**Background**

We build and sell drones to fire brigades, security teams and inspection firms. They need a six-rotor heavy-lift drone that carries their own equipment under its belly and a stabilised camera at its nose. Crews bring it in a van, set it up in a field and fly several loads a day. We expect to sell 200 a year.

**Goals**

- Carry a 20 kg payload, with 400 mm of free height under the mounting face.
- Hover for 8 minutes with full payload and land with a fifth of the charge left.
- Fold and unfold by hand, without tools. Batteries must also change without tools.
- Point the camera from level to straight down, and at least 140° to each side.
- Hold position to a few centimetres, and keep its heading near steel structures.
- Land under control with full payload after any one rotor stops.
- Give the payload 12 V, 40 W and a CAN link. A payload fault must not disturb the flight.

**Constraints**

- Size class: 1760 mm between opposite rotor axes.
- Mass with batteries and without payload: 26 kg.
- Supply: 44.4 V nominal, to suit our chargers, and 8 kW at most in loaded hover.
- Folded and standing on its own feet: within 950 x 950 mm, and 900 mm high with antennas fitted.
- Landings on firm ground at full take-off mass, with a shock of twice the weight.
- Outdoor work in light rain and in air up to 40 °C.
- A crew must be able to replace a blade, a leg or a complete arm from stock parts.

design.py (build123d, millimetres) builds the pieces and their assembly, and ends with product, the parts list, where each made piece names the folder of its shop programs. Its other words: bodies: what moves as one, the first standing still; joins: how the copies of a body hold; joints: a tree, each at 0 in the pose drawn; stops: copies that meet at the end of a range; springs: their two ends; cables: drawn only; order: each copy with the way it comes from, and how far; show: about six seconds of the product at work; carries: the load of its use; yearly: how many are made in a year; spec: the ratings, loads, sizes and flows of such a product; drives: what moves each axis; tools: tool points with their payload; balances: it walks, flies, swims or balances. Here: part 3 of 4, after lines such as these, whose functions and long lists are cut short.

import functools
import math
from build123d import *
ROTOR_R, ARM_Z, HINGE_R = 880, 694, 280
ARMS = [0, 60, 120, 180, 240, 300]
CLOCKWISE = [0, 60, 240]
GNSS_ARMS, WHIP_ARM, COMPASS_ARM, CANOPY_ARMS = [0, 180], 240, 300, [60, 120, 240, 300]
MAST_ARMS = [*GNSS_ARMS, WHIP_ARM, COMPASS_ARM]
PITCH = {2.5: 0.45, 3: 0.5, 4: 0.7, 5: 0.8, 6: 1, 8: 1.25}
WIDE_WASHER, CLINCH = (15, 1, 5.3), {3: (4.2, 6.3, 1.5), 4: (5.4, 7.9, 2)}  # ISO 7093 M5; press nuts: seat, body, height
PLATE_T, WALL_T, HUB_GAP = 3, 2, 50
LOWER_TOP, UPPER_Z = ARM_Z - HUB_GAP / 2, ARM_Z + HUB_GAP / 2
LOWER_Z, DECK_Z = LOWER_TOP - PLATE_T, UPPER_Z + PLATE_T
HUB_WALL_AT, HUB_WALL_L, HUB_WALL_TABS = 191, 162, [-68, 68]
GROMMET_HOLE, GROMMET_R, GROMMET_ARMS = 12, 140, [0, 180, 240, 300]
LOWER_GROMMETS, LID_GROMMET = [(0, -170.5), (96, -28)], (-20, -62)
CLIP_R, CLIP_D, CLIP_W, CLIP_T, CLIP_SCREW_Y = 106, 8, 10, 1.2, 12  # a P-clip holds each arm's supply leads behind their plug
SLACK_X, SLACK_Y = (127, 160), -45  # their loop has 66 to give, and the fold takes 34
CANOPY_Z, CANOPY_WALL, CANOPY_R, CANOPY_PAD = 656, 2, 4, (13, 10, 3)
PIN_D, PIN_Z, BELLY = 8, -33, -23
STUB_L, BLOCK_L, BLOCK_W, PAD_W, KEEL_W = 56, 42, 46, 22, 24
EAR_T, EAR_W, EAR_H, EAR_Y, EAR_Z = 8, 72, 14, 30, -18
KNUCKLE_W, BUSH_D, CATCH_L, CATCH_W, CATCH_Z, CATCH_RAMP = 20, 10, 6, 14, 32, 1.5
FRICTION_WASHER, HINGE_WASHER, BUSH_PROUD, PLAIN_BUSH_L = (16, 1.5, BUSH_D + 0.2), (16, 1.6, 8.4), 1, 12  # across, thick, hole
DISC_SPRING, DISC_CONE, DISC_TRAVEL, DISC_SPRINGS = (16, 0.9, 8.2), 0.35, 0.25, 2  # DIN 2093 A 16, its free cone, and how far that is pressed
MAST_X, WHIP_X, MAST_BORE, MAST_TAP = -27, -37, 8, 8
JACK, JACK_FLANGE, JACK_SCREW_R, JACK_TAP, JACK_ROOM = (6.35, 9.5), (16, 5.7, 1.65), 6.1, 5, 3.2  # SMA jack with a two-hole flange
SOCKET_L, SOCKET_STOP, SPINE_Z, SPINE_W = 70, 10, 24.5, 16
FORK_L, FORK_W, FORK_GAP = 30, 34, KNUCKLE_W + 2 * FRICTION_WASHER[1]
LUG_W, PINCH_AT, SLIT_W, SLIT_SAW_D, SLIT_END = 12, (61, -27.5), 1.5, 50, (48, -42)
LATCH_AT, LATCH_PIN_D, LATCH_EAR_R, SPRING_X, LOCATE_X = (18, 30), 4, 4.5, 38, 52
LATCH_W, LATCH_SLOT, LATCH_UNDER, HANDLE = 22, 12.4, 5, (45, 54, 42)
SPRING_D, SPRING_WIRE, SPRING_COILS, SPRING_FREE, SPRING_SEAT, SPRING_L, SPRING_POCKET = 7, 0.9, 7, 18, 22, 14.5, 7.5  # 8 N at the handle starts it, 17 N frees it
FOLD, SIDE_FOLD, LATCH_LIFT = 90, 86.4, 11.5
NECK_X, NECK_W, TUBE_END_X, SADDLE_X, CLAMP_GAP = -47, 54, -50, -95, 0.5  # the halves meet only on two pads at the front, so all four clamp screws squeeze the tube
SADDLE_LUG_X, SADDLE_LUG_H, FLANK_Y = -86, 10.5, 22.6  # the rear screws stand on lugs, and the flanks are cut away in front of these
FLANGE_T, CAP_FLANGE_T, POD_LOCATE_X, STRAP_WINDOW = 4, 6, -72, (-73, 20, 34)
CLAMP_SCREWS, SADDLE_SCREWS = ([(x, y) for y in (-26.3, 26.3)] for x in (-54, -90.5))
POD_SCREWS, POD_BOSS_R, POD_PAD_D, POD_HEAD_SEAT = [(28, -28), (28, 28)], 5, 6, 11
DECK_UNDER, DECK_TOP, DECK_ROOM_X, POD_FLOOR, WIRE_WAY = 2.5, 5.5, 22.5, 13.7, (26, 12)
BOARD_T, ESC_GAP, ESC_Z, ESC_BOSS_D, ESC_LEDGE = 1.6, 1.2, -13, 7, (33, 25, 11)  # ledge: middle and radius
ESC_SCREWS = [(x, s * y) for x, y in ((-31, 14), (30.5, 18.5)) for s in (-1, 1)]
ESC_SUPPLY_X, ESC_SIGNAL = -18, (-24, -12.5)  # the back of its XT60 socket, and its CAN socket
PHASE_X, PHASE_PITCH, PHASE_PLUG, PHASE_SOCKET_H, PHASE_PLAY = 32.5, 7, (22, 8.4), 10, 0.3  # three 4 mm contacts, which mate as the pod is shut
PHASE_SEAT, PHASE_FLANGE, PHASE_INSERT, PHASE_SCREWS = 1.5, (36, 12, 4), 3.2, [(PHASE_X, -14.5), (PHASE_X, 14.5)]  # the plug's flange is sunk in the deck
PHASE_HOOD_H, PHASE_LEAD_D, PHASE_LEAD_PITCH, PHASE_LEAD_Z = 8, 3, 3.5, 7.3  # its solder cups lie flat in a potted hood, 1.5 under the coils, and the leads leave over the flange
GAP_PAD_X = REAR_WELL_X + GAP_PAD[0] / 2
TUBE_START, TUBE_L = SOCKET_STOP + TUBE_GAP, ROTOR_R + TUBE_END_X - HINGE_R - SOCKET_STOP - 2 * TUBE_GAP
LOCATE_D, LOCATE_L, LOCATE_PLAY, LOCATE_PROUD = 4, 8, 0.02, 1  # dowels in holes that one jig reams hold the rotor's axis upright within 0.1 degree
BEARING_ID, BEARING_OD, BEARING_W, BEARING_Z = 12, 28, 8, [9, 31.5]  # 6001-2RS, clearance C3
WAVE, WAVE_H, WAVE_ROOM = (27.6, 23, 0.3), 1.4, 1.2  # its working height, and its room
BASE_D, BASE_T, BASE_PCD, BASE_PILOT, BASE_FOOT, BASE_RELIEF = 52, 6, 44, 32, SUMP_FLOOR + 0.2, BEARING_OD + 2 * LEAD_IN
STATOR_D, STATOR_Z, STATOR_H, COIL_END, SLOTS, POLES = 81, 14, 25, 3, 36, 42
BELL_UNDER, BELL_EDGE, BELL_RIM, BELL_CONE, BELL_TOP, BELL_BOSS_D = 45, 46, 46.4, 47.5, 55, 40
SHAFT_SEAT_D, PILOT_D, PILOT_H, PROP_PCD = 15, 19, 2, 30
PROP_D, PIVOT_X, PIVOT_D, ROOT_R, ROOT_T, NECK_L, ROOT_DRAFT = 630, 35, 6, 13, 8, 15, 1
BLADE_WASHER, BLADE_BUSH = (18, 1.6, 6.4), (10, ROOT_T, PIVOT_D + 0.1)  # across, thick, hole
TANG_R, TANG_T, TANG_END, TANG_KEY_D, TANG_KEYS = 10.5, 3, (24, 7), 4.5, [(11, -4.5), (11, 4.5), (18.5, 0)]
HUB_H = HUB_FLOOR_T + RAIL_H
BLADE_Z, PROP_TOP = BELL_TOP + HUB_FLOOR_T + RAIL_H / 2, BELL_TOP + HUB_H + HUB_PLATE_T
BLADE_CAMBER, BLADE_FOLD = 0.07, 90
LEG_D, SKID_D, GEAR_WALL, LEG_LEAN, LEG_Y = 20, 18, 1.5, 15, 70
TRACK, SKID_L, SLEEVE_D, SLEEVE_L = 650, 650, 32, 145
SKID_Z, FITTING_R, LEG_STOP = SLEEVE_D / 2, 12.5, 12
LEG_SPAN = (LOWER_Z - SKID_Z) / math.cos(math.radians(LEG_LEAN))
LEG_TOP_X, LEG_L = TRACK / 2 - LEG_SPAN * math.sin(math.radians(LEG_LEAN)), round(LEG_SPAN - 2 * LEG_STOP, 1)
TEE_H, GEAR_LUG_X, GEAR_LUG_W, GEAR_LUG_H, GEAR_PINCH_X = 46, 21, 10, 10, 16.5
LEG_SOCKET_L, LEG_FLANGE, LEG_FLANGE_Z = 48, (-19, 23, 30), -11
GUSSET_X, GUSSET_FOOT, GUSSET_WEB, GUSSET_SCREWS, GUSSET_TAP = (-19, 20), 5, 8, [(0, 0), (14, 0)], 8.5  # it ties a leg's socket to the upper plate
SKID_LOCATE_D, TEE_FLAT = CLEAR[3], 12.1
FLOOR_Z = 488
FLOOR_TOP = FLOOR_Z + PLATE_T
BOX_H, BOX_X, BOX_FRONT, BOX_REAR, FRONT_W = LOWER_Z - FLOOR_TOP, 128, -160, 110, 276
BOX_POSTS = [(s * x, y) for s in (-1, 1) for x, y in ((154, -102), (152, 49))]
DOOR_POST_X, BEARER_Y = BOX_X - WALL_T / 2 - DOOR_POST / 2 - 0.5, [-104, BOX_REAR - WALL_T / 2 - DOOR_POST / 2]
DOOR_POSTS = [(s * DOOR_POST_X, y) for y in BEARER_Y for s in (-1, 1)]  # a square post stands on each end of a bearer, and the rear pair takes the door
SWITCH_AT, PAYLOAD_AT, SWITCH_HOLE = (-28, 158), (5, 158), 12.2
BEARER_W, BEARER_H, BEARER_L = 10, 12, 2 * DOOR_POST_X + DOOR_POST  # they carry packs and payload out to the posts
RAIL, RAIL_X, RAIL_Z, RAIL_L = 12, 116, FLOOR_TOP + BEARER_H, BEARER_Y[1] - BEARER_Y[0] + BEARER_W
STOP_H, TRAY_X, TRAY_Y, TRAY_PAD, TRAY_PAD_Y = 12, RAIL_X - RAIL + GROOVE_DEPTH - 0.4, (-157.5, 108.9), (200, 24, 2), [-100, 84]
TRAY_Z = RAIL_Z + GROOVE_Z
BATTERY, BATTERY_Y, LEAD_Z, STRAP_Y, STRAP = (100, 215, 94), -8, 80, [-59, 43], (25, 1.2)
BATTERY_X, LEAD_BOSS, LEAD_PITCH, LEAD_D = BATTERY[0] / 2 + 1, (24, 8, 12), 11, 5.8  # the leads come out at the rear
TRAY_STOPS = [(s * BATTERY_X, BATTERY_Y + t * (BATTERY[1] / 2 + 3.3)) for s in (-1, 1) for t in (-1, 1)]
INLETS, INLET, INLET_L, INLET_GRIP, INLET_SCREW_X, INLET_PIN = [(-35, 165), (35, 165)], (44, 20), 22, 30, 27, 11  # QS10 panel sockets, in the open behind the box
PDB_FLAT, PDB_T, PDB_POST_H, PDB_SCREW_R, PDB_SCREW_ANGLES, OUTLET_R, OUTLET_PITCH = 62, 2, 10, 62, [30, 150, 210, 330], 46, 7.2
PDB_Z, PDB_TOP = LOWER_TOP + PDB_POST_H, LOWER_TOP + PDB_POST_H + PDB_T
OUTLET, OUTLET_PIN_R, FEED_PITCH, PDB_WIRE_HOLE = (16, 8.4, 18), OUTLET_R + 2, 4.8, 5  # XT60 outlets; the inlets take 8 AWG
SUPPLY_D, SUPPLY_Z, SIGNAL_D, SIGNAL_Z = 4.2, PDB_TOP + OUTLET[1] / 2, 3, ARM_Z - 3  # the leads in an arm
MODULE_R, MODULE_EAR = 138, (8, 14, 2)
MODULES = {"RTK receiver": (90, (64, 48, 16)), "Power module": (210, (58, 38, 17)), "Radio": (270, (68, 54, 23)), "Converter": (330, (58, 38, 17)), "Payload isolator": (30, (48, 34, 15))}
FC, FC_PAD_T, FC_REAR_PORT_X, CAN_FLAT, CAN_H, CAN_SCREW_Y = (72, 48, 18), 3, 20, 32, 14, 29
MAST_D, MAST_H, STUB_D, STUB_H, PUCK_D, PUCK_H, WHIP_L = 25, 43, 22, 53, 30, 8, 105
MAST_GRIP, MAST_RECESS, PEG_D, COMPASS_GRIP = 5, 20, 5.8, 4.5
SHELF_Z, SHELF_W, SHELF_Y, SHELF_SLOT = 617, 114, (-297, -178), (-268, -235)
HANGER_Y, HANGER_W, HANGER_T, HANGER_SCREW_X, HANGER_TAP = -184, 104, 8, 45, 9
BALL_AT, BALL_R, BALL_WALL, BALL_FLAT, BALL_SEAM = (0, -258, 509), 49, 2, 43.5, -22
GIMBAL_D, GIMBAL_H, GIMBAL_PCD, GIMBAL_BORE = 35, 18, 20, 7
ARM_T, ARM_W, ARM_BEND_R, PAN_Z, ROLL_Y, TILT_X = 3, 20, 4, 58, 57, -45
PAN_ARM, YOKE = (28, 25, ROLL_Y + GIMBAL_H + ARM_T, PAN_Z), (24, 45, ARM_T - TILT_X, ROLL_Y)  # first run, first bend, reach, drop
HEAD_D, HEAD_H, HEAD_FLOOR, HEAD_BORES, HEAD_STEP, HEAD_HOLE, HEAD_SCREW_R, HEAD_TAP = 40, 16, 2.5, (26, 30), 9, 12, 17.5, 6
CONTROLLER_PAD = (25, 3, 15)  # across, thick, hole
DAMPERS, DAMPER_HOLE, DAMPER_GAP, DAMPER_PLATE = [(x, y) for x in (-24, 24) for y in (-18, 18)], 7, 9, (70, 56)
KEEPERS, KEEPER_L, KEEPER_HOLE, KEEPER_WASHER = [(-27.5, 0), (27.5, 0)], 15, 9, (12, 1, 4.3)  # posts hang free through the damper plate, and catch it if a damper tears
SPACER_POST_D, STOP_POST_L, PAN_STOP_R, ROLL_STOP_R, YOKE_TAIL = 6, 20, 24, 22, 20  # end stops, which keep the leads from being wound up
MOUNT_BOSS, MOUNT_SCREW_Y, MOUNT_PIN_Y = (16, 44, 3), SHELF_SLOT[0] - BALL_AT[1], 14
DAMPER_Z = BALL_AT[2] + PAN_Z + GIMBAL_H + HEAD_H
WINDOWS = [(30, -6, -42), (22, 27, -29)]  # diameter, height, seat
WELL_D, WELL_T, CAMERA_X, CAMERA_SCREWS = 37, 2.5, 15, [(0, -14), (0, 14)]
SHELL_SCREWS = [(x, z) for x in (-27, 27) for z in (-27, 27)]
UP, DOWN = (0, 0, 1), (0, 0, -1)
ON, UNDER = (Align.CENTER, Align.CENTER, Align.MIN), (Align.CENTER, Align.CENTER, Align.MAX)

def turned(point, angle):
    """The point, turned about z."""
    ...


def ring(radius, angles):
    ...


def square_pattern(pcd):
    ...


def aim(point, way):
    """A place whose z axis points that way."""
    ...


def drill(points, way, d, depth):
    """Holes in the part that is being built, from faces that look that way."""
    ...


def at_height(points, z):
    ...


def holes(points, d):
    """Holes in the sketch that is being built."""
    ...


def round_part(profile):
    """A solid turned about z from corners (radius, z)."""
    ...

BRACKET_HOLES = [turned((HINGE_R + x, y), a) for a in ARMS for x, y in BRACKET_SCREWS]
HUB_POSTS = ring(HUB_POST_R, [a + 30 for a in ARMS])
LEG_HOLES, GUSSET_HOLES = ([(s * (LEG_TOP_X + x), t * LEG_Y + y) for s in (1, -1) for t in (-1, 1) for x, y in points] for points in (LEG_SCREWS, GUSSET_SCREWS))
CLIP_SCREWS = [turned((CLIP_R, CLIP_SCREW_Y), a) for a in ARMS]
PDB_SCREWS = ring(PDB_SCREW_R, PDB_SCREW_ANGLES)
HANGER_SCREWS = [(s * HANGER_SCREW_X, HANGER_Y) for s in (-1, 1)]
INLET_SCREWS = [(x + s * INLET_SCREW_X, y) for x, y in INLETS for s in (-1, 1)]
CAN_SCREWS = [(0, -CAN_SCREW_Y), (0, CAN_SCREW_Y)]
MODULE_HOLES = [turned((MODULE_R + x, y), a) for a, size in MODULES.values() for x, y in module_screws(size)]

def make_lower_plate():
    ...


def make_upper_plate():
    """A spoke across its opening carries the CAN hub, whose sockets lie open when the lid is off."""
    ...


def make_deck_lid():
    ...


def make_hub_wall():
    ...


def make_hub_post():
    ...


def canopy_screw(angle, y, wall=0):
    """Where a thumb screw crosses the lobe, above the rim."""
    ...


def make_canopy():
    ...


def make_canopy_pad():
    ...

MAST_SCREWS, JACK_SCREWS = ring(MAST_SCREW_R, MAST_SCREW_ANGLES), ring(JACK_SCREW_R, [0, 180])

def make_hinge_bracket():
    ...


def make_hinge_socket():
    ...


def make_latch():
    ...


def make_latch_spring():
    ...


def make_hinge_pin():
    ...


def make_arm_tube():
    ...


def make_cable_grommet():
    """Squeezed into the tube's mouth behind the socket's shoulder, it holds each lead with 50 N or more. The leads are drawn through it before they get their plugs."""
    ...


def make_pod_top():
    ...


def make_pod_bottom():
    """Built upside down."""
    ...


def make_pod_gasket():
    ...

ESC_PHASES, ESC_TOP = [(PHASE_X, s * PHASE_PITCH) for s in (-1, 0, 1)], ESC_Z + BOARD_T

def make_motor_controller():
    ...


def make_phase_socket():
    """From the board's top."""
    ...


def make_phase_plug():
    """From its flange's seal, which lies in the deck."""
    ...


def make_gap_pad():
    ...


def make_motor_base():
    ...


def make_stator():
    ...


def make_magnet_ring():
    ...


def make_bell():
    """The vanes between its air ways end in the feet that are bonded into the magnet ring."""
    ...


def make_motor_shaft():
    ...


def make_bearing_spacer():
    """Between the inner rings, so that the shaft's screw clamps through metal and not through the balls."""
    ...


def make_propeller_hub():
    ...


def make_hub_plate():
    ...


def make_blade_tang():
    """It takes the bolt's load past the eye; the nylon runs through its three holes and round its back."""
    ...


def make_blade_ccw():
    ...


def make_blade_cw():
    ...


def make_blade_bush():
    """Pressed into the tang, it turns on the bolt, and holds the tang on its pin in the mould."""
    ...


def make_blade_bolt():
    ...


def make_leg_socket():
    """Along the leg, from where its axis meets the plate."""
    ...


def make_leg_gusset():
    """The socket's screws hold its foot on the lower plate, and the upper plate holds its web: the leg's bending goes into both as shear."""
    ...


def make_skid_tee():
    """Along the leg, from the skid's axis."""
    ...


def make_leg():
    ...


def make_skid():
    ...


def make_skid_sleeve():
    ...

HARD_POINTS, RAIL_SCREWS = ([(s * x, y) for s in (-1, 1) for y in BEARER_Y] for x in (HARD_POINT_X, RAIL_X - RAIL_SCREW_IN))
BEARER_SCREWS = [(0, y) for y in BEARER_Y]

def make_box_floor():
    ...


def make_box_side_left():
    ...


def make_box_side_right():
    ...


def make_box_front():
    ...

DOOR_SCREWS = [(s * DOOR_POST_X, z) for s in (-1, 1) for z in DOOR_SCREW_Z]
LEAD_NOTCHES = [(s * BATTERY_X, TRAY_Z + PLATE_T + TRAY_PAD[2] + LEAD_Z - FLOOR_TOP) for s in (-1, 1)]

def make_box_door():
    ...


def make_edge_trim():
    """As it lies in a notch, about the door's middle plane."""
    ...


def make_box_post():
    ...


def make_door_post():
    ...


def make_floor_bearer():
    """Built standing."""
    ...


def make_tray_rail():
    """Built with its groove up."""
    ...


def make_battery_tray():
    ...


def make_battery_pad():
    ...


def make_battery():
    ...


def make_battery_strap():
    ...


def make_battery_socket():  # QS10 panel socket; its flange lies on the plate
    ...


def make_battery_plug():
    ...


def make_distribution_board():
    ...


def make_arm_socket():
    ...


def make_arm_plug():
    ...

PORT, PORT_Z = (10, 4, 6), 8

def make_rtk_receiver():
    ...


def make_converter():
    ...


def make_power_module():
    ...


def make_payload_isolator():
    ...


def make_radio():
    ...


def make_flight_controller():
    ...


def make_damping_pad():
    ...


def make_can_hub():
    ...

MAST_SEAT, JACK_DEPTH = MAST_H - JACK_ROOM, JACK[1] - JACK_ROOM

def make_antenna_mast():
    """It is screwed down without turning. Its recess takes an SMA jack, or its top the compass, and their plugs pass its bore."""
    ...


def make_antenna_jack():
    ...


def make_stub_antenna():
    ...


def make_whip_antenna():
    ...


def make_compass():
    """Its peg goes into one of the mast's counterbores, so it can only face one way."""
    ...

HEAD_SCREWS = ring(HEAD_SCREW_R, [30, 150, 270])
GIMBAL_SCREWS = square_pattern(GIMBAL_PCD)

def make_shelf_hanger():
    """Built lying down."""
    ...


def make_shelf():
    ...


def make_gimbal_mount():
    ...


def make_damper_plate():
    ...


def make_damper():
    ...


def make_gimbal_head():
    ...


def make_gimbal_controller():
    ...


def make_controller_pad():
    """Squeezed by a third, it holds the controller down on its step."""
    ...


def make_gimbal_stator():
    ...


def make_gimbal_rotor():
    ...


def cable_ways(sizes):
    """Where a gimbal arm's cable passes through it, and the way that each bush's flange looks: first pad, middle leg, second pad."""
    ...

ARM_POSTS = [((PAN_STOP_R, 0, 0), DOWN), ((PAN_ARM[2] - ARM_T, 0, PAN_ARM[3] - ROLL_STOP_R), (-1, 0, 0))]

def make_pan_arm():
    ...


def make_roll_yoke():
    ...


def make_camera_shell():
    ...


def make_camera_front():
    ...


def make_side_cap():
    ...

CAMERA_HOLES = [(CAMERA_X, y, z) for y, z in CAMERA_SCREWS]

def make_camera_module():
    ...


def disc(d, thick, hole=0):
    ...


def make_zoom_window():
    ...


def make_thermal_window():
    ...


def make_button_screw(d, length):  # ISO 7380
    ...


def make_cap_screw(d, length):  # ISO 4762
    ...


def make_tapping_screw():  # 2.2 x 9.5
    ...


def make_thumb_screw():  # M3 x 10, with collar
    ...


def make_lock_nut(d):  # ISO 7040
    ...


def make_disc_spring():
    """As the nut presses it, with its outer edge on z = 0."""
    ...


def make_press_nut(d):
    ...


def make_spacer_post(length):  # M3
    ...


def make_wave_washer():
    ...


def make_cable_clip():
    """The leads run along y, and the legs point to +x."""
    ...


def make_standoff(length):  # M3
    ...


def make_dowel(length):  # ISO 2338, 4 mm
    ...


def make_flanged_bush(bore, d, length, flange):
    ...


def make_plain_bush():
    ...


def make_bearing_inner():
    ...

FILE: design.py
def make_bearing_outer():
    return round_part([(8.6, 0.3), (11.5, 0.3), (11.5, 0), (BEARING_OD / 2, 0), (BEARING_OD / 2, BEARING_W), (11.5, BEARING_W), (11.5, BEARING_W - 0.3), (8.6, BEARING_W - 0.3)])


def make_grommet():  # 12 x 8, 3 mm panel, with a tapered lip
    return round_part([(4, -PLATE_T - 2, 0.4), (5.6, -PLATE_T - 2), (7, -PLATE_T - 0.4), (7, -PLATE_T), (6, -PLATE_T), (6, 0), (8, 0), (8, 2, 0.8), (4, 2, 0.4)])


def make_blanking_plug():  # push-in, with ribs
    r = MAST_BORE / 2
    return round_part([(0, -7), (r - 0.6, -7), *((r + out, z + rise) for z in (-6, -4, -2) for out, rise in ((0.04, 0), (0.04, 0.6), (-0.6, 0.6))), (r - 0.6, 0), (5.5, 0), (5.5, 1), (4, 2), (0, 2)])


def make_switch_body():  # 12 mm panel push button
    with BuildPart() as body:
        add(round_part([(0, -18), (5, -18), (5, -12), (6, -12), (6, 0), (7, 0), (7, 0.7), (6.2, 1.5), (4.6, 1.5), (4.6, -2.6), (0, -2.6)]))
        with Locations((-2.5, 0, -18), (2.5, 0, -18)):
            Box(0.5, 2.2, 5, align=UNDER)
        drill([(3, 0, -21)], (1, 0, 0), 1.2, 6)
    return body.part


def make_switch_button():
    return round_part([(0, -1), (4.5, -1), (4.5, 1.8, 0.25), (0, 1.8)])


def make_payload_socket():  # M8, four poles
    return round_part([(0, -16), (4.5, -16), (4.5, -10), (6, -10), (6, 0), (7, 0), (7, 3), (4, 3), (4, -3), (0, -3)])


def make_switch_nut():
    with BuildPart() as nut:
        with BuildSketch(Plane.XY.offset(-WALL_T)):
            RegularPolygon(7, 6, major_radius=False)
            holes([(0, 0)], 12.08)
        extrude(amount=-3)
    return nut.part


# ---------------------------------------------------------------- places
HINGES = [Rot(0, 0, a) * Pos(HINGE_R, 0, ARM_Z) for a in ARMS]
PODS = [Rot(0, 0, a) * Pos(ROTOR_R, 0, ARM_Z) for a in ARMS]
PROPS = [pod * Rot(0, 0, 90) for pod in PODS]
PIVOTS = [prop * Rot(0, 0, a) * Pos(PIVOT_X, 0, 0) for prop in PROPS for a in (0, 180)]
LEGS = [Rot(0, 0, a) * Pos(TRACK / 2, y, SKID_Z) * Rot(0, -LEG_LEAN, 0) for a in (0, 180) for y in (-LEG_Y, LEG_Y)]
SKIDS = [Rot(0, 0, a) * Pos(TRACK / 2, 0, SKID_Z) * Rot(0, -LEG_LEAN, 0) * Rot(90, 0, 0) for a in (0, 180)]
OUTLETS = [Rot(0, 0, a) * Plane((OUTLET_R, 0, SUPPLY_Z), x_dir=(0, 1, 0), z_dir=(1, 0, 0)).location for a in ARMS]
MASTS = {a: hinge * Pos(MAST_X, 0, HUB_GAP / 2) for a, hinge in zip(ARMS, HINGES)}
BALL = Pos(*BALL_AT)
GIMBAL_MOTORS = [BALL * Plane(at, x_dir=x, z_dir=z).location for at, x, z in (((0, 0, PAN_Z + GIMBAL_H), (1, 0, 0), DOWN), ((0, ROLL_Y + GIMBAL_H, 0), (1, 0, 0), (0, -1, 0)), ((TILT_X, 0, 0), (0, 1, 0), (1, 0, 0)))]
MOUNT_Z, LID_TOP, TRAY_TOP = DAMPER_Z + WALL_T + DAMPER_GAP, DECK_Z + PLATE_T, TRAY_Z + PLATE_T
GIMBAL_XY = Pos(*BALL_AT[:2], 0)
GIMBAL_ARMS = [BALL * Plane(at, x_dir=x, z_dir=z).location for at, x, z in (((0, 0, PAN_Z), (0, 1, 0), DOWN), ((0, ROLL_Y, 0), (-1, 0, 0), (0, -1, 0)))]
SWITCH, PAYLOAD = (aim((BOX_X + WALL_T / 2, y, FLOOR_TOP + z), (1, 0, 0)) for y, z in (SWITCH_AT, PAYLOAD_AT))
POD_SOCKETS = [pod * Plane((ESC_SUPPLY_X, 0, ESC_TOP + OUTLET[1] / 2), x_dir=(0, -1, 0), z_dir=(-1, 0, 0)).location for pod in PODS]
JACKS = [*(MASTS[a] * Pos(0, 0, MAST_SEAT) for a in MAST_ARMS if a != COMPASS_ARM), HINGES[ARMS.index(WHIP_ARM)] * Plane((WHIP_X, 0, BELLY), x_dir=(0, 1, 0), z_dir=DOWN).location]
STOP_POSTS = [GIMBAL_XY * aim((0, -PAN_STOP_R, DAMPER_Z), DOWN), *(GIMBAL_ARMS[0] * aim(*post) for post in ARM_POSTS)]
KEEPER_END = MOUNT_Z - KEEPER_L
NUT_SIDES = [hinge * aim((0, 0, PIN_Z), (0, -1, 0)) for hinge in HINGES]
DISC_SEAT = FORK_W / 2 + HINGE_WASHER[1]
NUT_SEAT = DISC_SEAT + DISC_SPRINGS * DISC_SPRING[1] + DISC_CONE - DISC_TRAVEL
SOCKETS = [Pos(x, y, LOWER_TOP) * Rot(0, 0, 180 * (x < 0)) for x, y in INLETS]


def screws(points, z, way=UP, frames=(Pos(),)):
    """Places of screws whose heads look that way."""
    return [frame * aim(p, way) for frame in frames for p in at_height(points, z)]


def on_deck(name):
    return Rot(0, 0, MODULES[name][0]) * Pos(MODULE_R, 0, DECK_Z)


def copies(places, piece):
    return [place * piece for place in places]


if __name__ == "__main__":
    m4x10, m3x8, m3x6, m25x6 = make_button_screw(4, 10), make_button_screw(3, 8), make_button_screw(3, 6), make_button_screw(2.5, 6)
    assembly = Compound(children=[
        Pos(0, 0, LOWER_Z) * make_lower_plate(),  # Lower plate-1
        Pos(0, 0, UPPER_Z) * make_upper_plate(),  # Upper plate-1
        Pos(0, 0, DECK_Z) * make_deck_lid(),  # Deck lid-1
        *copies([Rot(0, 0, a + 30) * Plane((HUB_WALL_AT - WALL_T / 2, 0, ARM_Z), x_dir=(0, 1, 0), z_dir=(1, 0, 0)).location for a in ARMS], make_hub_wall()),  # Hub wall
        *copies(screws(HUB_POSTS, LOWER_TOP), make_hub_post()),  # Hub post
        *copies(screws(HUB_POSTS, LOWER_Z, DOWN) + screws(HUB_POSTS, LID_TOP), make_button_screw(3, 12)),  # Hub post screw
        Pos(0, 0, CANOPY_Z) * make_canopy(),  # Canopy-1
        *copies([Rot(0, 0, a) * Plane((HINGE_R - STUB_L, s * EAR_Y, ARM_Z + EAR_Z), x_dir=UP, z_dir=(1, 0, 0)).location for a in CANOPY_ARMS for s in (-1, 1)], make_canopy_pad()),  # Canopy pad
        *copies([Pos(0, 0, CANOPY_Z) * aim(canopy_screw(a, s * EAR_Y, 0.1), turned((1, 0, 0), a)) for a in CANOPY_ARMS for s in (-1, 1)] + [aim((x, BOX_REAR + WALL_T / 2, FLOOR_TOP + z), (0, 1, 0)) for x, z in DOOR_SCREWS], make_thumb_screw()),  # Thumb screw
        *copies(HINGES, make_hinge_bracket()),  # Hinge bracket
        *copies(screws(BRACKET_HOLES, LOWER_Z, DOWN) + screws(BRACKET_HOLES, DECK_Z), m4x10),  # Bracket screw
        *copies([h * aim((0, KNUCKLE_W / 2, PIN_Z), (0, 1, 0)) for h in HINGES], make_flanged_bush(PIN_D, BUSH_D, 7.5, 15)),  # Hinge bush
        *copies([side * Pos(0, 0, KNUCKLE_W / 2 + BUSH_PROUD - PLAIN_BUSH_L) for side in NUT_SIDES], make_plain_bush()),  # Plain bush
        *copies([side * Pos(0, 0, KNUCKLE_W / 2) for side in NUT_SIDES], disc(*FRICTION_WASHER)),  # Friction washer
        *copies(HINGES, make_hinge_socket()),  # Hinge socket
        *copies([h * aim((0, 0, PIN_Z), (0, 1, 0)) for h in HINGES], make_hinge_pin()),  # Hinge pin
        *copies([side * Pos(0, 0, FORK_W / 2) for side in NUT_SIDES], disc(*HINGE_WASHER)),  # Hinge washer
        *copies([side * Pos(0, 0, DISC_SEAT + n * DISC_SPRING[1]) for side in NUT_SIDES for n in range(DISC_SPRINGS)], make_disc_spring()),  # Disc spring
        *copies([side * Pos(0, 0, NUT_SEAT) for side in NUT_SIDES], make_lock_nut(8)),  # Hinge nut
        *copies([h * aim((PINCH_AT[0], LUG_W / 2, PINCH_AT[1]), (0, 1, 0)) for h in HINGES], make_cap_screw(4, 12)),  # Arm pinch screw

        *copies([place * Pos(0, 0, SPINE_Z + LOCATE_PROUD - LOCATE_L) for h, p in zip(HINGES, PODS) for place in (h * Pos(LOCATE_X, 0, 0), p * Pos(POD_LOCATE_X, 0, 0))], make_dowel(LOCATE_L)),  # Locating pin
        *copies([h * Pos(LATCH_AT[0], 0, LATCH_AT[1]) for h in HINGES], make_latch()),  # Latch
        *copies([h * aim((LATCH_AT[0], -LATCH_W / 2, LATCH_AT[1]), (0, 1, 0)) for h in HINGES], make_dowel(LATCH_W)),  # Latch pin
        *copies([h * Pos(SPRING_X, 0, SPRING_SEAT) for h in HINGES], make_latch_spring()),  # Latch spring
        *copies([h * Plane((TUBE_START, 0, 0), x_dir=UP, z_dir=(1, 0, 0)).location for h in HINGES], make_arm_tube()),  # Arm tube
        *copies([h * Plane((SOCKET_STOP, 0, 0), x_dir=UP, z_dir=(1, 0, 0)).location for h in HINGES], make_cable_grommet()),  # Cable grommet
        *copies(PODS, make_pod_top()),  # Pod top
        *copies([p * Pos(PHASE_X, 0, PHASE_SEAT) * Rot(0, 0, 90) for p in PODS], make_phase_plug()),  # Phase plug
        *copies(screws(PHASE_SCREWS, 0, DOWN, PODS), make_button_screw(2.5, 4)),  # Phase plug screw
        *copies([p * Pos(0, 0, -CLAMP_GAP) for p in PODS], make_pod_gasket()),  # Pod gasket
        *copies([p * Rot(180, 0, 0) for p in PODS], make_pod_bottom()),  # Pod bottom
        *copies(screws(CLAMP_SCREWS, FLANGE_T, UP, PODS), make_cap_screw(3, 10)),  # Pod clamp screw
        *copies(screws(SADDLE_SCREWS, SADDLE_LUG_H, UP, PODS), make_cap_screw(3, 20)),  # Saddle screw
        *copies(screws(POD_SCREWS, -POD_HEAD_SEAT, DOWN, PODS), make_cap_screw(3, 16)),  # Pod screw
        *copies([p * Pos(GAP_PAD_X, 0, -POD_FLOOR) for p in PODS], make_gap_pad()),  # Gap pad
        *copies([p * Pos(0, 0, ESC_Z) for p in PODS], make_motor_controller()),  # Motor controller
        *copies(screws(ESC_SCREWS, ESC_TOP, UP, PODS), m3x6),  # Controller screw
        *copies([p * Pos(PHASE_X, 0, ESC_TOP) * Rot(0, 0, 90) for p in PODS], make_phase_socket()),  # Phase socket
        *copies(POD_SOCKETS, make_arm_socket()),  # Pod socket
        *copies(POD_SOCKETS, make_arm_plug()),  # Pod plug
        *copies(PODS, make_motor_base()),  # Motor base
        *copies(screws(square_pattern(BASE_PCD), DECK_UNDER, DOWN, PODS), make_button_screw(4, 8)),  # Motor screw
        *copies([p * Pos(0, 0, z) for p in PODS for z in BEARING_Z], make_bearing_outer()),  # Bearing outer ring
        *copies([p * Pos(0, 0, z) for p in PODS for z in BEARING_Z], make_bearing_inner()),  # Bearing inner ring
        *copies([p * Pos(0, 0, BEARING_Z[0] + BEARING_W) for p in PODS], make_bearing_spacer()),  # Bearing spacer
        *copies([p * Pos(0, 0, BEARING_Z[1] - WAVE_ROOM) for p in PODS], make_wave_washer()),  # Wave washer
        *copies(PODS, make_stator()),  # Stator
        *copies(PROPS, make_magnet_ring()),  # Magnet ring
        *copies(PROPS, make_bell()),  # Bell
        *copies(PROPS, make_motor_shaft()),  # Motor shaft
        *copies([p * aim((0, 0, BEARING_Z[0]), DOWN) for p in PODS], disc(*WIDE_WASHER)),  # Shaft washer
        *copies([p * aim((0, 0, BEARING_Z[0] - WIDE_WASHER[1]), DOWN) for p in PODS], make_button_screw(5, 10)),  # Shaft screw
        *copies([p * Pos(0, 0, BELL_TOP) for p in PROPS], make_propeller_hub()),  # Propeller hub
        *copies([p * Pos(0, 0, BELL_TOP + HUB_H) for p in PROPS], make_hub_plate()),  # Hub plate
        *copies(screws(square_pattern(PROP_PCD), PROP_TOP, UP, PROPS), make_button_screw(4, 30)),  # Propeller screw
        *copies([p * Pos(0, 0, BLADE_Z) for k, p in enumerate(PIVOTS) if ARMS[k // 2] in CLOCKWISE], make_blade_cw()),  # Blade CW
        *copies([p * Pos(0, 0, BLADE_Z) for k, p in enumerate(PIVOTS) if ARMS[k // 2] not in CLOCKWISE], make_blade_ccw()),  # Blade CCW
        *copies([p * aim((0, 0, BLADE_Z + s * ROOT_T / 2), (0, 0, s)) for p in PIVOTS for s in (-1, 1)], disc(*BLADE_WASHER)),  # Blade washer
        *copies([p * Pos(0, 0, BLADE_Z - BLADE_BUSH[1] / 2) for p in PIVOTS], make_blade_bush()),  # Blade bush
        *copies([p * Pos(0, 0, BLADE_Z - TANG_T / 2) for p in PIVOTS], make_blade_tang()),  # Blade tang
        *copies([p * Pos(0, 0, PROP_TOP) for p in PIVOTS], make_blade_bolt()),  # Blade bolt
        *copies([p * aim((0, 0, BELL_TOP), DOWN) for p in PIVOTS], make_lock_nut(5)),  # Blade nut
        *copies([leg * Pos(0, 0, LEG_SPAN) for leg in LEGS], make_leg_socket()),  # Leg socket
        *copies([Rot(0, 0, a) * Pos(LEG_TOP_X, y, LOWER_TOP) for a in (0, 180) for y in (-LEG_Y, LEG_Y)], make_leg_gusset()),  # Leg gusset
        *copies(screws(LEG_HOLES, LOWER_TOP + GUSSET_FOOT), make_button_screw(4, 16)),  # Leg socket screw
        *copies(screws(GUSSET_HOLES, DECK_Z), m4x10),  # Gusset screw
        *copies([leg * Pos(0, 0, LEG_STOP) for leg in LEGS], make_leg()),  # Leg
        *copies(LEGS, make_skid_tee()),  # Skid tee
        *copies([leg * aim((GEAR_PINCH_X, GEAR_LUG_W / 2, z), (0, 1, 0)) for z in (LEG_SPAN - LEG_SOCKET_L + GEAR_LUG_H / 2, TEE_H - GEAR_LUG_H / 2) for leg in LEGS], make_cap_screw(3, 10)),  # Leg pinch screw
        *copies([leg * aim((TEE_FLAT, 0, 0), (1, 0, 0)) for leg in LEGS], make_button_screw(3, 5)),  # Skid screw
        *copies([s * Pos(0, 0, -SKID_L / 2) for s in SKIDS], make_skid()),  # Skid
        *copies([s * Pos(0, 0, z) for s in SKIDS for z in (-SKID_L / 2, SKID_L / 2 - SLEEVE_L)], make_skid_sleeve()),  # Skid sleeve
        Pos(0, 0, FLOOR_Z) * make_box_floor(),  # Box floor-1
        Plane.YZ.offset(-BOX_X - WALL_T / 2) * Pos(0, FLOOR_TOP) * make_box_side_left(),  # Box side left-1
        Plane.YZ.offset(BOX_X - WALL_T / 2) * Pos(0, FLOOR_TOP) * make_box_side_right(),  # Box side right-1
        Plane.XZ.offset(-BOX_FRONT - WALL_T / 2) * Pos(0, FLOOR_TOP) * make_box_front(),  # Box front-1
        Plane.XZ.offset(-BOX_REAR - WALL_T / 2) * Pos(0, FLOOR_TOP) * make_box_door(),  # Box door-1
        *copies([Plane.XZ.offset(-BOX_REAR).location * Pos(x, FLOOR_TOP + z) for x, z in LEAD_NOTCHES], make_edge_trim()),  # Edge trim
        *copies(screws(BOX_POSTS, FLOOR_TOP), make_box_post()),  # Box post
        *copies([Pos(x, y, RAIL_Z) for x, y in DOOR_POSTS], make_door_post()),  # Door post
        *copies(screws(BOX_POSTS + DOOR_POSTS, LOWER_TOP) + screws(BOX_POSTS, FLOOR_Z, DOWN), m4x10),  # Box screw
        *copies(screws(DOOR_POSTS, FLOOR_Z, DOWN), make_button_screw(4, 25)),  # Door post screw
        SWITCH * make_switch_body(),  # Arming switch-1
        SWITCH * make_switch_button(),  # Arming button-1
        SWITCH * make_switch_nut(),  # Switch nut-1
        PAYLOAD * make_payload_socket(),  # Payload socket-1
        PAYLOAD * make_switch_nut(),  # Payload nut-1
        Pos(0, 0, TRAY_Z) * make_battery_tray(),  # Battery tray-1
        *copies([Plane((-BEARER_L / 2, y, FLOOR_TOP + BEARER_H / 2), x_dir=(0, 1, 0), z_dir=(1, 0, 0)).location for y in BEARER_Y], make_floor_bearer()),  # Floor bearer
        *copies(screws(BEARER_SCREWS, FLOOR_Z, DOWN), m3x8),  # Bearer screw
        *copies([Plane((s * RAIL_X, sum(BEARER_Y) / 2, RAIL_Z), x_dir=(0, -s, 0), z_dir=(-s, 0, 0)).location for s in (-1, 1)], make_tray_rail()),  # Tray rail
        *copies(screws(TRAY_STOPS, TRAY_TOP), make_standoff(STOP_H)),  # Battery stop
        *copies(screws(TRAY_STOPS, TRAY_Z, DOWN), m3x8),  # Stop screw
        *copies(screws(RAIL_SCREWS, RAIL_Z + RAIL), make_button_screw(3, 20)),  # Tray screw
        *copies([Pos(0, y, TRAY_TOP) for y in TRAY_PAD_Y] + [Pos(0, BOX_FRONT + WALL_T / 2, TRAY_Z) * Rot(-90, 0, 0)], make_battery_pad()),  # Battery pad
        *copies([Pos(s * BATTERY_X, BATTERY_Y, TRAY_TOP + TRAY_PAD[2]) for s in (-1, 1)], make_battery()),  # Battery
        *copies([Pos(0, y, TRAY_Z) for y in STRAP_Y], make_battery_strap()),  # Battery strap
        *copies(SOCKETS, make_battery_socket()),  # Battery socket
        *copies(SOCKETS, make_battery_plug()),  # Battery plug
        *copies(screws(INLET_SCREWS, LOWER_Z, DOWN), m3x6),  # Socket screw
        Pos(0, 0, PDB_Z) * make_distribution_board(),  # Distribution board-1
        *copies(screws(PDB_SCREWS, LOWER_TOP), make_standoff(PDB_POST_H)),  # Board post
        *copies(screws(PDB_SCREWS, LOWER_Z, DOWN), m3x8),  # Board post screw
        *copies(screws(PDB_SCREWS, PDB_TOP), m3x6),  # Board screw
        *copies(OUTLETS, make_arm_socket()),  # Arm socket
        *copies(OUTLETS, make_arm_plug()),  # Arm plug
        *copies([Rot(0, 0, a) * Pos(CLIP_R, 0, LOWER_TOP) * Rot(0, 0, 90) for a in ARMS], make_cable_clip()),  # Cable clip
        *copies(screws(CLIP_SCREWS, LOWER_TOP + 2 * CLIP_T), make_button_screw(4, 8)),  # Clip screw
        *copies(screws(CLIP_SCREWS, LOWER_Z, DOWN), make_press_nut(4)),  # Clip nut
        on_deck("RTK receiver") * make_rtk_receiver(),  # RTK receiver-1
        on_deck("Power module") * make_power_module(),  # Power module-1
        on_deck("Radio") * make_radio(),  # Radio-1
        on_deck("Converter") * make_converter(),  # Converter-1
        on_deck("Payload isolator") * make_payload_isolator(),  # Payload isolator-1
        *copies(screws(MODULE_HOLES, UPPER_Z, DOWN), make_press_nut(3)),  # Module nut
        *copies(screws(MODULE_HOLES, DECK_Z + MODULE_EAR[2]) + screws(CAN_SCREWS, DECK_Z), m3x8),  # Module screw
        Pos(0, 0, LID_TOP) * make_damping_pad(),  # Damping pad-1
        Pos(0, 0, LID_TOP + FC_PAD_T) * make_flight_controller(),  # Flight controller-1
        Pos(0, 0, UPPER_Z) * make_can_hub(),  # CAN hub-1
        *copies(screws(LOWER_GROMMETS, LOWER_TOP) + screws(ring(GROMMET_R, GROMMET_ARMS), DECK_Z) + screws([LID_GROMMET], LID_TOP), make_grommet()),  # Grommet
        *copies([MASTS[a] for a in MAST_ARMS], make_antenna_mast()),  # Antenna mast
        *copies(screws(MAST_SCREWS, MAST_GRIP, UP, [MASTS[a] for a in MAST_ARMS]), make_cap_screw(3, 12)),  # Mast screw
        *copies(JACKS, make_antenna_jack()),  # Antenna jack
        *copies(screws(JACK_SCREWS, JACK_FLANGE[2], UP, JACKS), m25x6),  # Jack screw
        *copies([MASTS[a] * Pos(0, 0, MAST_H) for a in GNSS_ARMS], make_stub_antenna()),  # GNSS antenna
        MASTS[WHIP_ARM] * Pos(0, 0, MAST_H) * make_stub_antenna(),  # Radio antenna-1
        MASTS[COMPASS_ARM] * Pos(0, 0, MAST_H) * make_compass(),  # Compass-1
        *copies(screws(JACK_SCREWS, MAST_H + COMPASS_GRIP, UP, [MASTS[COMPASS_ARM]]), make_button_screw(2.5, 12)),  # Compass screw
        *copies([MASTS[a] for a in ARMS if a not in MAST_ARMS], make_blanking_plug()),  # Blanking plug
        JACKS[-1] * Pos(0, 0, JACK_ROOM) * make_whip_antenna(),  # Whip antenna-1
        Plane.XZ.offset(-HANGER_Y) * Pos(0, SHELF_Z + PLATE_T) * make_shelf_hanger(),  # Shelf hanger-1
        Pos(0, 0, SHELF_Z) * make_shelf(),  # Shelf-1
        *copies(screws(HANGER_SCREWS, LOWER_TOP) + screws(HANGER_SCREWS, SHELF_Z, DOWN), m4x10),  # Shelf screw
        GIMBAL_XY * Pos(0, 0, MOUNT_Z) * make_gimbal_mount(),  # Gimbal mount-1
        GIMBAL_XY * Pos(0, MOUNT_PIN_Y, MOUNT_Z) * make_dowel(8),  # Mount pin-1
        GIMBAL_XY * Pos(0, MOUNT_SCREW_Y, SHELF_Z + PLATE_T) * make_cap_screw(4, 8),  # Mount screw-1
        *copies(screws(DAMPERS, DAMPER_Z + WALL_T, UP, [GIMBAL_XY]), make_damper()),  # Damper
        GIMBAL_XY * Pos(0, 0, DAMPER_Z) * make_damper_plate(),  # Damper plate-1
        *copies(screws(KEEPERS, MOUNT_Z, DOWN, [GIMBAL_XY]), make_spacer_post(KEEPER_L)),  # Keeper post
        *copies(screws(KEEPERS, KEEPER_END, DOWN, [GIMBAL_XY]), disc(*KEEPER_WASHER)),  # Keeper washer
        *copies(screws(KEEPERS, MOUNT_Z + WALL_T, UP, [GIMBAL_XY]) + screws(KEEPERS, KEEPER_END - KEEPER_WASHER[1], DOWN, [GIMBAL_XY]), m3x6),  # Keeper screw
        *copies(STOP_POSTS, make_spacer_post(STOP_POST_L)),  # Stop post
        *copies([post * aim((0, 0, -t), DOWN) for post, t in zip(STOP_POSTS, (WALL_T, ARM_T, ARM_T))], m3x8),  # Stop post screw
        GIMBAL_XY * Pos(0, 0, DAMPER_Z - HEAD_H) * make_gimbal_head(),  # Gimbal head-1
        GIMBAL_XY * Pos(0, 0, DAMPER_Z - HEAD_H + HEAD_STEP) * make_gimbal_controller(),  # Gimbal controller-1
        GIMBAL_XY * Pos(0, 0, DAMPER_Z - CONTROLLER_PAD[1]) * make_controller_pad(),  # Controller pad-1
        *copies(screws(HEAD_SCREWS, DAMPER_Z + WALL_T, UP, [GIMBAL_XY]), m25x6),  # Head screw
        *copies(GIMBAL_MOTORS, make_gimbal_stator()),  # Gimbal stator
        *copies(GIMBAL_MOTORS, make_gimbal_rotor()),  # Gimbal rotor
        *copies([place for motor, t in zip(GIMBAL_MOTORS, (HEAD_FLOOR, ARM_T, ARM_T)) for place in screws(GIMBAL_SCREWS, -t, DOWN, [motor])], m25x6),  # Gimbal stator screw
        *copies([place for motor, t in zip(GIMBAL_MOTORS, (ARM_T, ARM_T, WELL_T)) for place in screws(GIMBAL_SCREWS, GIMBAL_H + t, UP, [motor])], m25x6),  # Gimbal rotor screw
        GIMBAL_ARMS[0] * make_pan_arm(),  # Pan arm-1
        GIMBAL_ARMS[1] * make_roll_yoke(),  # Roll yoke-1
        *copies([arm * aim(*way) for arm, sizes in zip(GIMBAL_ARMS, (PAN_ARM, YOKE)) for way in cable_ways(sizes)], make_flanged_bush(5, GIMBAL_BORE, 5, 11)),  # Cable bush
        BALL * make_camera_shell(),  # Camera shell-1
        BALL * make_camera_front(),  # Camera front-1
        BALL * aim((BALL_FLAT, 0, 0), (1, 0, 0)) * make_side_cap(),  # Side cap-1
        BALL * make_camera_module(),  # Camera module-1
        *copies([BALL * aim((x + WELL_T, y, z), (1, 0, 0)) for x, y, z in CAMERA_HOLES], m25x6),  # Camera screw
        *copies([BALL * aim((x, BALL_SEAM - 3, z), (0, -1, 0)) for x, z in SHELL_SCREWS], make_tapping_screw()),  # Shell screw
        BALL * aim((0, WINDOWS[0][2], WINDOWS[0][1]), (0, -1, 0)) * make_zoom_window(),  # Zoom window-1
        BALL * aim((0, WINDOWS[1][2], WINDOWS[1][1]), (0, -1, 0)) * make_thermal_window(),  # Thermal window-1
    ])


# ---------------------------------------------------------------- product
LAMINATE = "phenolic laminate"
AL6061, AL7075, STAINLESS, BOLT_STEEL = "aluminium 6061-T6", "aluminium 7075-T6", "stainless steel 303", "alloy steel 42CrMo4"
CARBON, ANODISED, BLACK, SILVER = "#1b1b1d plastic", "black anodised", "#1e1e20 plastic", "#c4c7c9 paint"
MOTOR_KIT, GIMBAL_MOTOR = "frameless outrunner motor 8125, 160 KV, 36 slots, 42 poles, 50 V, 52 A, 84 A peak, 180 C wire", "hollow-shaft brushless gimbal motor 35 x 18 with magnetic encoder, 12 V, 0.1 N m"
PUSH_BUTTON = "panel push button 12 mm, latching, flush, 2 A"
GROMMET = "easy-fit rubber grommet with a tapered lip, 12 mm hole, 8 mm bore, 3 mm panel"
PANEL_SOCKET, XT60_PLUG = "M8 panel socket, four poles, 4 A, front mount M12 x 1", "XT60 plug, 60 A, 180 A burst"
NON_MAGNETIC = {"material": "titanium", "finish": "titanium"}  # for the screws in and under the compass
NUMBERS = range(1, len(ARMS) + 1)


def made(material, finish, *names, **more):
    return {name: {"folder": name.lower().replace(" ", "_"), "material": material, "finish": finish, **more} for name in names}


def standard(size, *names, finish="blackened steel", **more):
    return {name: {"bought": size, "finish": finish, **more} for name in names}


def unit(name, what, material, finish, grams, **more):
    return {name: {"bought": what, "material": material, "finish": finish, "grams": grams, **more}}


def thread(d, start, way, length, male=False, pitch=None):
    return {"male": male, "d": d, "pitch": pitch or PITCH[d], "from": list(start), "to": [p + w * length for p, w in zip(start, way)]}


def tapped(d, points, way, length):
    return [thread(d, p, way, length) for p in points]


def bolt_thread(sizes):
    return [thread(5, (0, 0, -sizes[3] - 1.5), DOWN, sizes[4] - 1.5, True)]


def deck_unit(name, what, grams):
    return unit(name, what, "aluminium case", ANODISED, grams)


def standoff(name, length, grams):
    return unit(name, f"hexagon standoff M3 x {length}, female-female, 5.5 across flats, brass", "brass", "brass", grams, threads=[thread(3, (0, 0, 0), UP, length / 2), thread(3, (0, 0, length), DOWN, length / 2)])


def spacer_post(name, length, grams):
    return unit(name, f"aluminium round spacer M3 x {length}, threaded, outside 6", AL6061, ANODISED, grams, threads=[thread(3, (0, 0, 0), UP, length / 2), thread(3, (0, 0, length), DOWN, length / 2)])


def sma(start, length, male=False):
    return [thread(JACK[0], (0, 0, start), UP, length, male, 0.706)]  # 1/4-36


def some(piece, first, last=None):
    return [f"{piece}-{n}" for n in range(first, (last or first) + 1)]


def nth(piece, k, each=1):
    """The copies of a piece in the k-th set."""
    return some(piece, each * (k - 1) + 1, each * k)


def one(piece, k=1):
    return f"{piece}-{k}"


def put(copies, way=None, travel=40, **more):
    return {"put": [copies] if isinstance(copies, str) else copies, **({"from": list(way), "travel": travel} if way else {}), **more}


def group(name, *steps):
    return {"group": name, "steps": list(steps)}


def on_arm(k, x, y, z):
    """A point or direction of arm k, which itself points along +x."""
    return list(turned((x, y, z), ARMS[k - 1]))


def blades(k):
    alike = [a for a in ARMS if (a in CLOCKWISE) == (ARMS[k - 1] in CLOCKWISE)]
    return nth("Blade CW" if ARMS[k - 1] in CLOCKWISE else "Blade CCW", alike.index(ARMS[k - 1]) + 1, 2)


def blade_parts(k):
    return zip(blades(k), nth("Blade tang", k, 2), nth("Blade bush", k, 2))


def arm_bodies(k):
    def sets(*rows):
        return [copy for piece, each in rows for copy in nth(piece, k, each)]
    return {f"arm {k}": sets(("Hinge socket", 1), ("Hinge pin", 1), ("Hinge washer", 1), ("Disc spring", DISC_SPRINGS), ("Hinge nut", 1), ("Arm pinch screw", 1), ("Locating pin", 2), ("Latch pin", 1), ("Latch spring", 1),
                             ("Arm tube", 1), ("Cable grommet", 1), ("Pod top", 1), ("Phase plug", 1), ("Phase plug screw", 2), ("Pod gasket", 1), ("Pod bottom", 1), ("Pod clamp screw", 2), ("Saddle screw", 2),
                             ("Pod screw", 2), ("Gap pad", 1), ("Motor controller", 1), ("Controller screw", 4), ("Phase socket", 1), ("Pod socket", 1), ("Pod plug", 1), ("Motor base", 1), ("Motor screw", 4),
                             ("Bearing outer ring", 2), ("Wave washer", 1), ("Stator", 1)),
            f"latch {k}": [one("Latch", k)],
            f"rotor {k}": sets(("Bearing inner ring", 2), ("Bearing spacer", 1), ("Magnet ring", 1), ("Bell", 1), ("Motor shaft", 1), ("Shaft washer", 1), ("Shaft screw", 1), ("Propeller hub", 1), ("Hub plate", 1),
                               ("Propeller screw", 4), ("Blade washer", 4), ("Blade bolt", 2), ("Blade nut", 2)),
            **{f"blade {k}{side}": list(parts) for side, parts in zip("ab", blade_parts(k))}}


def arm_joins(k):
    return [*([one(bush, k), one("Hinge bracket", k), "press"] for bush in ("Hinge bush", "Plain bush")), [one("Latch pin", k), one("Hinge socket", k), "press"],
            *([pin, one(piece, k), "press"] for pin, piece in zip(nth("Locating pin", k, 2), ("Hinge socket", "Pod top"))),
            *([one("Arm tube", k), one(piece, k), "clamp"] for piece in ("Hinge socket", "Pod top", "Pod bottom")),
            [nth("Bearing outer ring", k, 2)[0], one("Motor base", k), "press"], *([ring, one("Motor shaft", k), "press"] for ring in nth("Bearing inner ring", k, 2)),
            [one("Stator", k), one("Motor base", k), "glue"], [one("Magnet ring", k), one("Bell", k), "glue"], [one("Motor shaft", k), one("Bell", k), "press"],
            [one("Cable grommet", k), one("Arm tube", k), "press"], *([one(piece, k), one("Pod bottom", k), "glue"] for piece in ("Gap pad", "Pod gasket")),
            *(join for blade, tang, bush in blade_parts(k) for join in ([bush, tang, "press"], [blade, tang, "overmould"], [blade, bush, "overmould"])), [one("Clip nut", k), "Lower plate-1", "press"],
            [one("Arm socket", k), "Distribution board-1", "solder"], *([one(piece, k), one("Motor controller", k), "solder"] for piece in ("Pod socket", "Phase socket")),
            *([one(f"{end} plug", k), one(f"{end} socket", k), "press"] for end in ("Arm", "Pod"))]  # the plugs are held by their sprung contacts


def fold_angle(k):
    return SIDE_FOLD if ARMS[k - 1] % 180 == 0 else FOLD


def stowed(k):
    return {f"blade {k}a": BLADE_FOLD, f"blade {k}b": -BLADE_FOLD, f"latch {k}": LATCH_LIFT}

def arm_joints(k):
    across = on_arm(k, 0, 1, 0)
    return [{"name": f"fold {k}", "type": "hinge", "on": "frame", "moves": f"arm {k}", "at": on_arm(k, HINGE_R, 0, ARM_Z + PIN_Z), "axis": across, "range": [0, fold_angle(k)], "after": stowed(k),
             "holds_by": [one("Latch", k), one("Hinge bracket", k)]},
            {"name": f"latch {k}", "type": "hinge", "on": f"arm {k}", "moves": f"latch {k}", "at": on_arm(k, HINGE_R + LATCH_AT[0], 0, ARM_Z + LATCH_AT[1]), "axis": across, "range": [0, LATCH_LIFT]},
            {"name": f"rotor {k}", "type": "hinge", "on": f"arm {k}", "moves": f"rotor {k}", "at": on_arm(k, ROTOR_R, 0, ARM_Z + STATOR_Z), "axis": list(DOWN if ARMS[k - 1] in CLOCKWISE else UP)},
            *({"name": f"blade {k}{side}", "type": "hinge", "on": f"rotor {k}", "moves": f"blade {k}{side}", "at": on_arm(k, ROTOR_R, s * PIVOT_X, ARM_Z + BLADE_Z), "axis": list(UP),
               "range": [-BLADE_FOLD, BLADE_FOLD], "holds_by": [washer, blade]} for side, s, washer, blade in zip("ab", (1, -1), nth("Blade washer", k, 4)[::2], blades(k)))]


def arm_stops(k):
    rest = [one("Pod bottom", k), one("Skid", ARMS[k - 1] // 180 + 1)] if fold_angle(k) < FOLD else [one("Hinge socket", k), one("Hinge bracket", k)]
    return [{"joint": f"fold {k}", "at": 0, "between": [one("Hinge socket", k), one("Hinge bracket", k)]}, {"joint": f"fold {k}", "at": fold_angle(k), "between": rest},
            *({"joint": f"latch {k}", "at": at, "between": [one("Latch", k), one("Hinge socket", k)]} for at in (0, LATCH_LIFT)),
            *({"joint": f"blade {k}{side}", "at": at, "between": [blade, one("Propeller hub", k)]} for side, blade in zip("ab", blades(k)) for at in (-BLADE_FOLD, BLADE_FOLD))]


def bracket_steps(k):
    return [group(f"bracket {k}", put(one("Hinge bracket", k)), put(one("Plain bush", k), on_arm(k, 0, -1, 0)), put(one("Hinge bush", k), on_arm(k, 0, 1, 0))), put(f"@bracket {k}", UP, 80)]


def arm_steps(k):
    out, back, left, right = on_arm(k, 1, 0, 0), on_arm(k, -1, 0, 0), on_arm(k, 0, 1, 0), on_arm(k, 0, -1, 0)
    (socket_pin, pod_pin), washers = nth("Locating pin", k, 2), nth("Blade washer", k, 4)
    lower, upper = zip(nth("Bearing outer ring", k, 2), nth("Bearing inner ring", k, 2))
    return [put(one("Friction washer", k), right, 20), put(one("Hinge socket", k), out), put(one("Hinge pin", k), left, 60),
            *(put(copy, right, 20) for copy in (one("Hinge washer", k), *nth("Disc spring", k, DISC_SPRINGS), one("Hinge nut", k))),
            group(f"tube {k}", put(one("Arm tube", k)), put(one("Cable grommet", k), back, 20)), put(f"@tube {k}", out, 80), put(socket_pin, UP), put(one("Arm pinch screw", k), left),
            put(one("Latch spring", k), UP), put(one("Latch", k), UP), put(one("Latch pin", k), left),
            group(f"bell {k}", put(one("Bell", k)), put(one("Motor shaft", k), UP, 60), put(one("Magnet ring", k), DOWN), put(list(upper), DOWN), put(one("Bearing spacer", k), DOWN)),
            group(f"pod top {k}", put(one("Pod top", k)), put([pod_pin, one("Phase plug", k)], UP), put(nth("Phase plug screw", k, 2), DOWN)),
            group(f"motor {k}", put(one("Motor base", k)), put(list(lower), DOWN), put(one("Stator", k), UP), put(one("Wave washer", k), UP), put(f"@bell {k}", UP, 60),
                  put(one("Shaft washer", k), DOWN), put(one("Shaft screw", k), DOWN), put(f"@pod top {k}", DOWN, 60), put(nth("Motor screw", k, 4), DOWN)),
            put(f"@motor {k}", UP, 60),
            group(f"board {k}", put(one("Motor controller", k)), put([one("Pod socket", k), one("Phase socket", k)], UP)),
            group(f"controller {k}", put(one("Pod bottom", k)), put([one("Gap pad", k), one("Pod gasket", k)], UP), put(f"@board {k}", UP), put(nth("Controller screw", k, 4), UP),
                  put(one("Pod plug", k), path=[on_arm(k, -9, 0, 0), [0, 0, 30]])),
            put(f"@controller {k}", DOWN, 60), put(nth("Pod screw", k, 2), DOWN), put(nth("Pod clamp screw", k, 2) + nth("Saddle screw", k, 2), UP),
            *(group(f"blade {k}{side}", put(tang), put(bush, UP), put(blade, UP)) for side, (blade, tang, bush) in zip("ab", blade_parts(k))),
            group(f"propeller {k}", put(one("Propeller hub", k)), put(washers[::2], UP), put(f"@blade {k}a", UP), put(f"@blade {k}b", UP), put(washers[1::2], UP), put(one("Hub plate", k), UP),
                  put(nth("Blade bolt", k, 2), UP), put(nth("Blade nut", k, 2), DOWN)),
            put(f"@propeller {k}", UP), put(nth("Propeller screw", k, 4), UP)]


def gear_steps(k):
    def along(x, y, z):
        return list(turned((x, y, z), 180 * (k - 1)))
    lean = math.radians(LEG_LEAN)
    down, out, front, rear = along(math.sin(lean), 0, -math.cos(lean)), along(math.cos(lean), 0, math.sin(lean)), along(0, -1, 0), along(0, 1, 0)
    tees, sleeves = nth("Skid tee", k, 2), nth("Skid sleeve", k, 2)
    return [put(nth("Leg", k, 2), down, 60), *(put(screw, rear, 20) for screw in nth("Leg pinch screw", k, 2)),
            group(f"skid {k}", put(one("Skid", k)), put(tees[0], front, SKID_L / 2), put(tees[1], rear, SKID_L / 2), put(nth("Skid screw", k, 2), out),
                  put(sleeves[0], rear, SLEEVE_L + 10), put(sleeves[1], front, SLEEVE_L + 10)),
            put(f"@skid {k}", down, 60), *(put(screw, rear, 20) for screw in nth("Leg pinch screw", k + 2, 2))]


RED, BLACK_LEAD, GREY = "red rubber", "black rubber", "grey rubber"
BEND = 3.3  # radius of a cable's bends, in diameters


def cable(d, finish, *runs):
    """A cable along runs (body, corners), with its corners rounded."""
    route = [(body, Vector(*p)) for body, corners in runs for p in corners]
    ways = [(b[1] - a[1]).normalized() for a, b in zip(route, route[1:])]
    through = [(*route[0], ways[0])]
    for (body, at), a, b in zip(route[1:], ways, ways[1:]):
        reach = BEND * d * math.tan(math.radians(a.get_angle(b)) / 2)
        through += [(body, at - a * reach, a), (body, at + b * reach, b)] if reach > 0.1 else [(body, at, b)]
    return {"d": d, "finish": finish, "through": [[body, [round(v, 2) for v in at], [round(v, 4) for v in way]] for body, at, way in [*through, (*route[-1], ways[-1])]]}


def lead(d, finish, *corners):
    return cable(d, finish, ("frame", corners))


def along_arm(angle, *corners):
    return [turned(p, angle) for p in corners]


def slack_loop(aside, low, high, y):
    """Corners of a lead's loop in the hub, that far left of the bundle's middle, between two heights; it leaves at y."""
    inner, outer = SLACK_X[0] + aside, SLACK_X[1] - aside
    return [(inner, aside, low), (inner, SLACK_Y + aside, (low + high) / 2), (outer, SLACK_Y + aside, (low + high) / 2), (outer, y, high)]


def tube_coil(y, z, angle):
    """Three loose turns in the tube: with them the pod's bottom comes down far enough to be unplugged."""
    return [(HINGE_R + 40, y, z), *((HINGE_R + 100 + 25 * n, u, ARM_Z + v) for n in range(13) for u, v in ring(13, [angle + 90 * n])), (ROTOR_R + SADDLE_X - 40, y, z)]


def arm_cables(k):
    """Two supply wires and the CAN lead, with a plug at each end, and the motor's three phases, which end in the hood of the plug in the pod's deck."""
    angle, plug, clip_z = ARMS[k - 1], OUTLET[2] + 12, LOWER_TOP + CLIP_T + CLIP_D / 2

    def run(d, finish, hub, y, z, turn, pod):
        arm = [(HINGE_R + SOCKET_STOP, y, z), *tube_coil(y, z, turn), *((ROTOR_R + u, v, ARM_Z + w) for u, v, w in pod)]
        return cable(d, finish, ("frame", along_arm(angle, *hub, (HINGE_R - 18, y, z))), (f"arm {k}", along_arm(angle, *arm)))
    leads = []
    for s, finish in ((1, RED), (-1, BLACK_LEAD)):
        y, aside = s * OUTLET_PITCH / 2, s * SUPPLY_D / 2
        hub = [(OUTLET_R + plug, y, SUPPLY_Z), (OUTLET_R + plug + 6, y, SUPPLY_Z), (CLIP_R - CLIP_W, aside, clip_z), *slack_loop(aside, clip_z, SUPPLY_Z, y)]
        leads.append(run(SUPPLY_D, finish, hub, y, SUPPLY_Z, 25 * s - 90, [(ESC_SUPPLY_X - plug - back, y, ESC_TOP + OUTLET[1] / 2) for back in (20, 0)]))
    hub = [can_port(-1), (60, -7, CAN_Z), (98, 0, SIGNAL_Z), *slack_loop(0, SIGNAL_Z, SIGNAL_Z, 0)]
    leads.append(run(SIGNAL_D, GREY, hub, 0, SIGNAL_Z, 90, [(TUBE_END_X - 8, 0, 0.5), (ESC_SIGNAL[0] - 2, ESC_SIGNAL[1] + 1, 0.5), (*ESC_SIGNAL, ESC_TOP + 4)]))
    for x in (PHASE_X + s * PHASE_LEAD_PITCH for s in (-1, 0, 1)):
        corners = [(x, PHASE_PLUG[0] / 2, PHASE_LEAD_Z), (x, PHASE_PLUG[0] / 2 + 5, PHASE_LEAD_Z), *at_height(ring(x + 2, [45, 65]), PHASE_LEAD_Z), turned((x + 2, 0, STATOR_Z - COIL_END), 85)]
        leads.append(cable(PHASE_LEAD_D, BLACK_LEAD, (f"arm {k}", along_arm(angle, *((ROTOR_R + u, v, ARM_Z + w) for u, v, w in corners)))))
    return leads


CAN_Z, WIRE_Z, FC_PORT_Z = UPPER_Z - PORT_Z - 1, DECK_Z + PORT_Z, LID_TOP + FC_PAD_T + PORT_Z
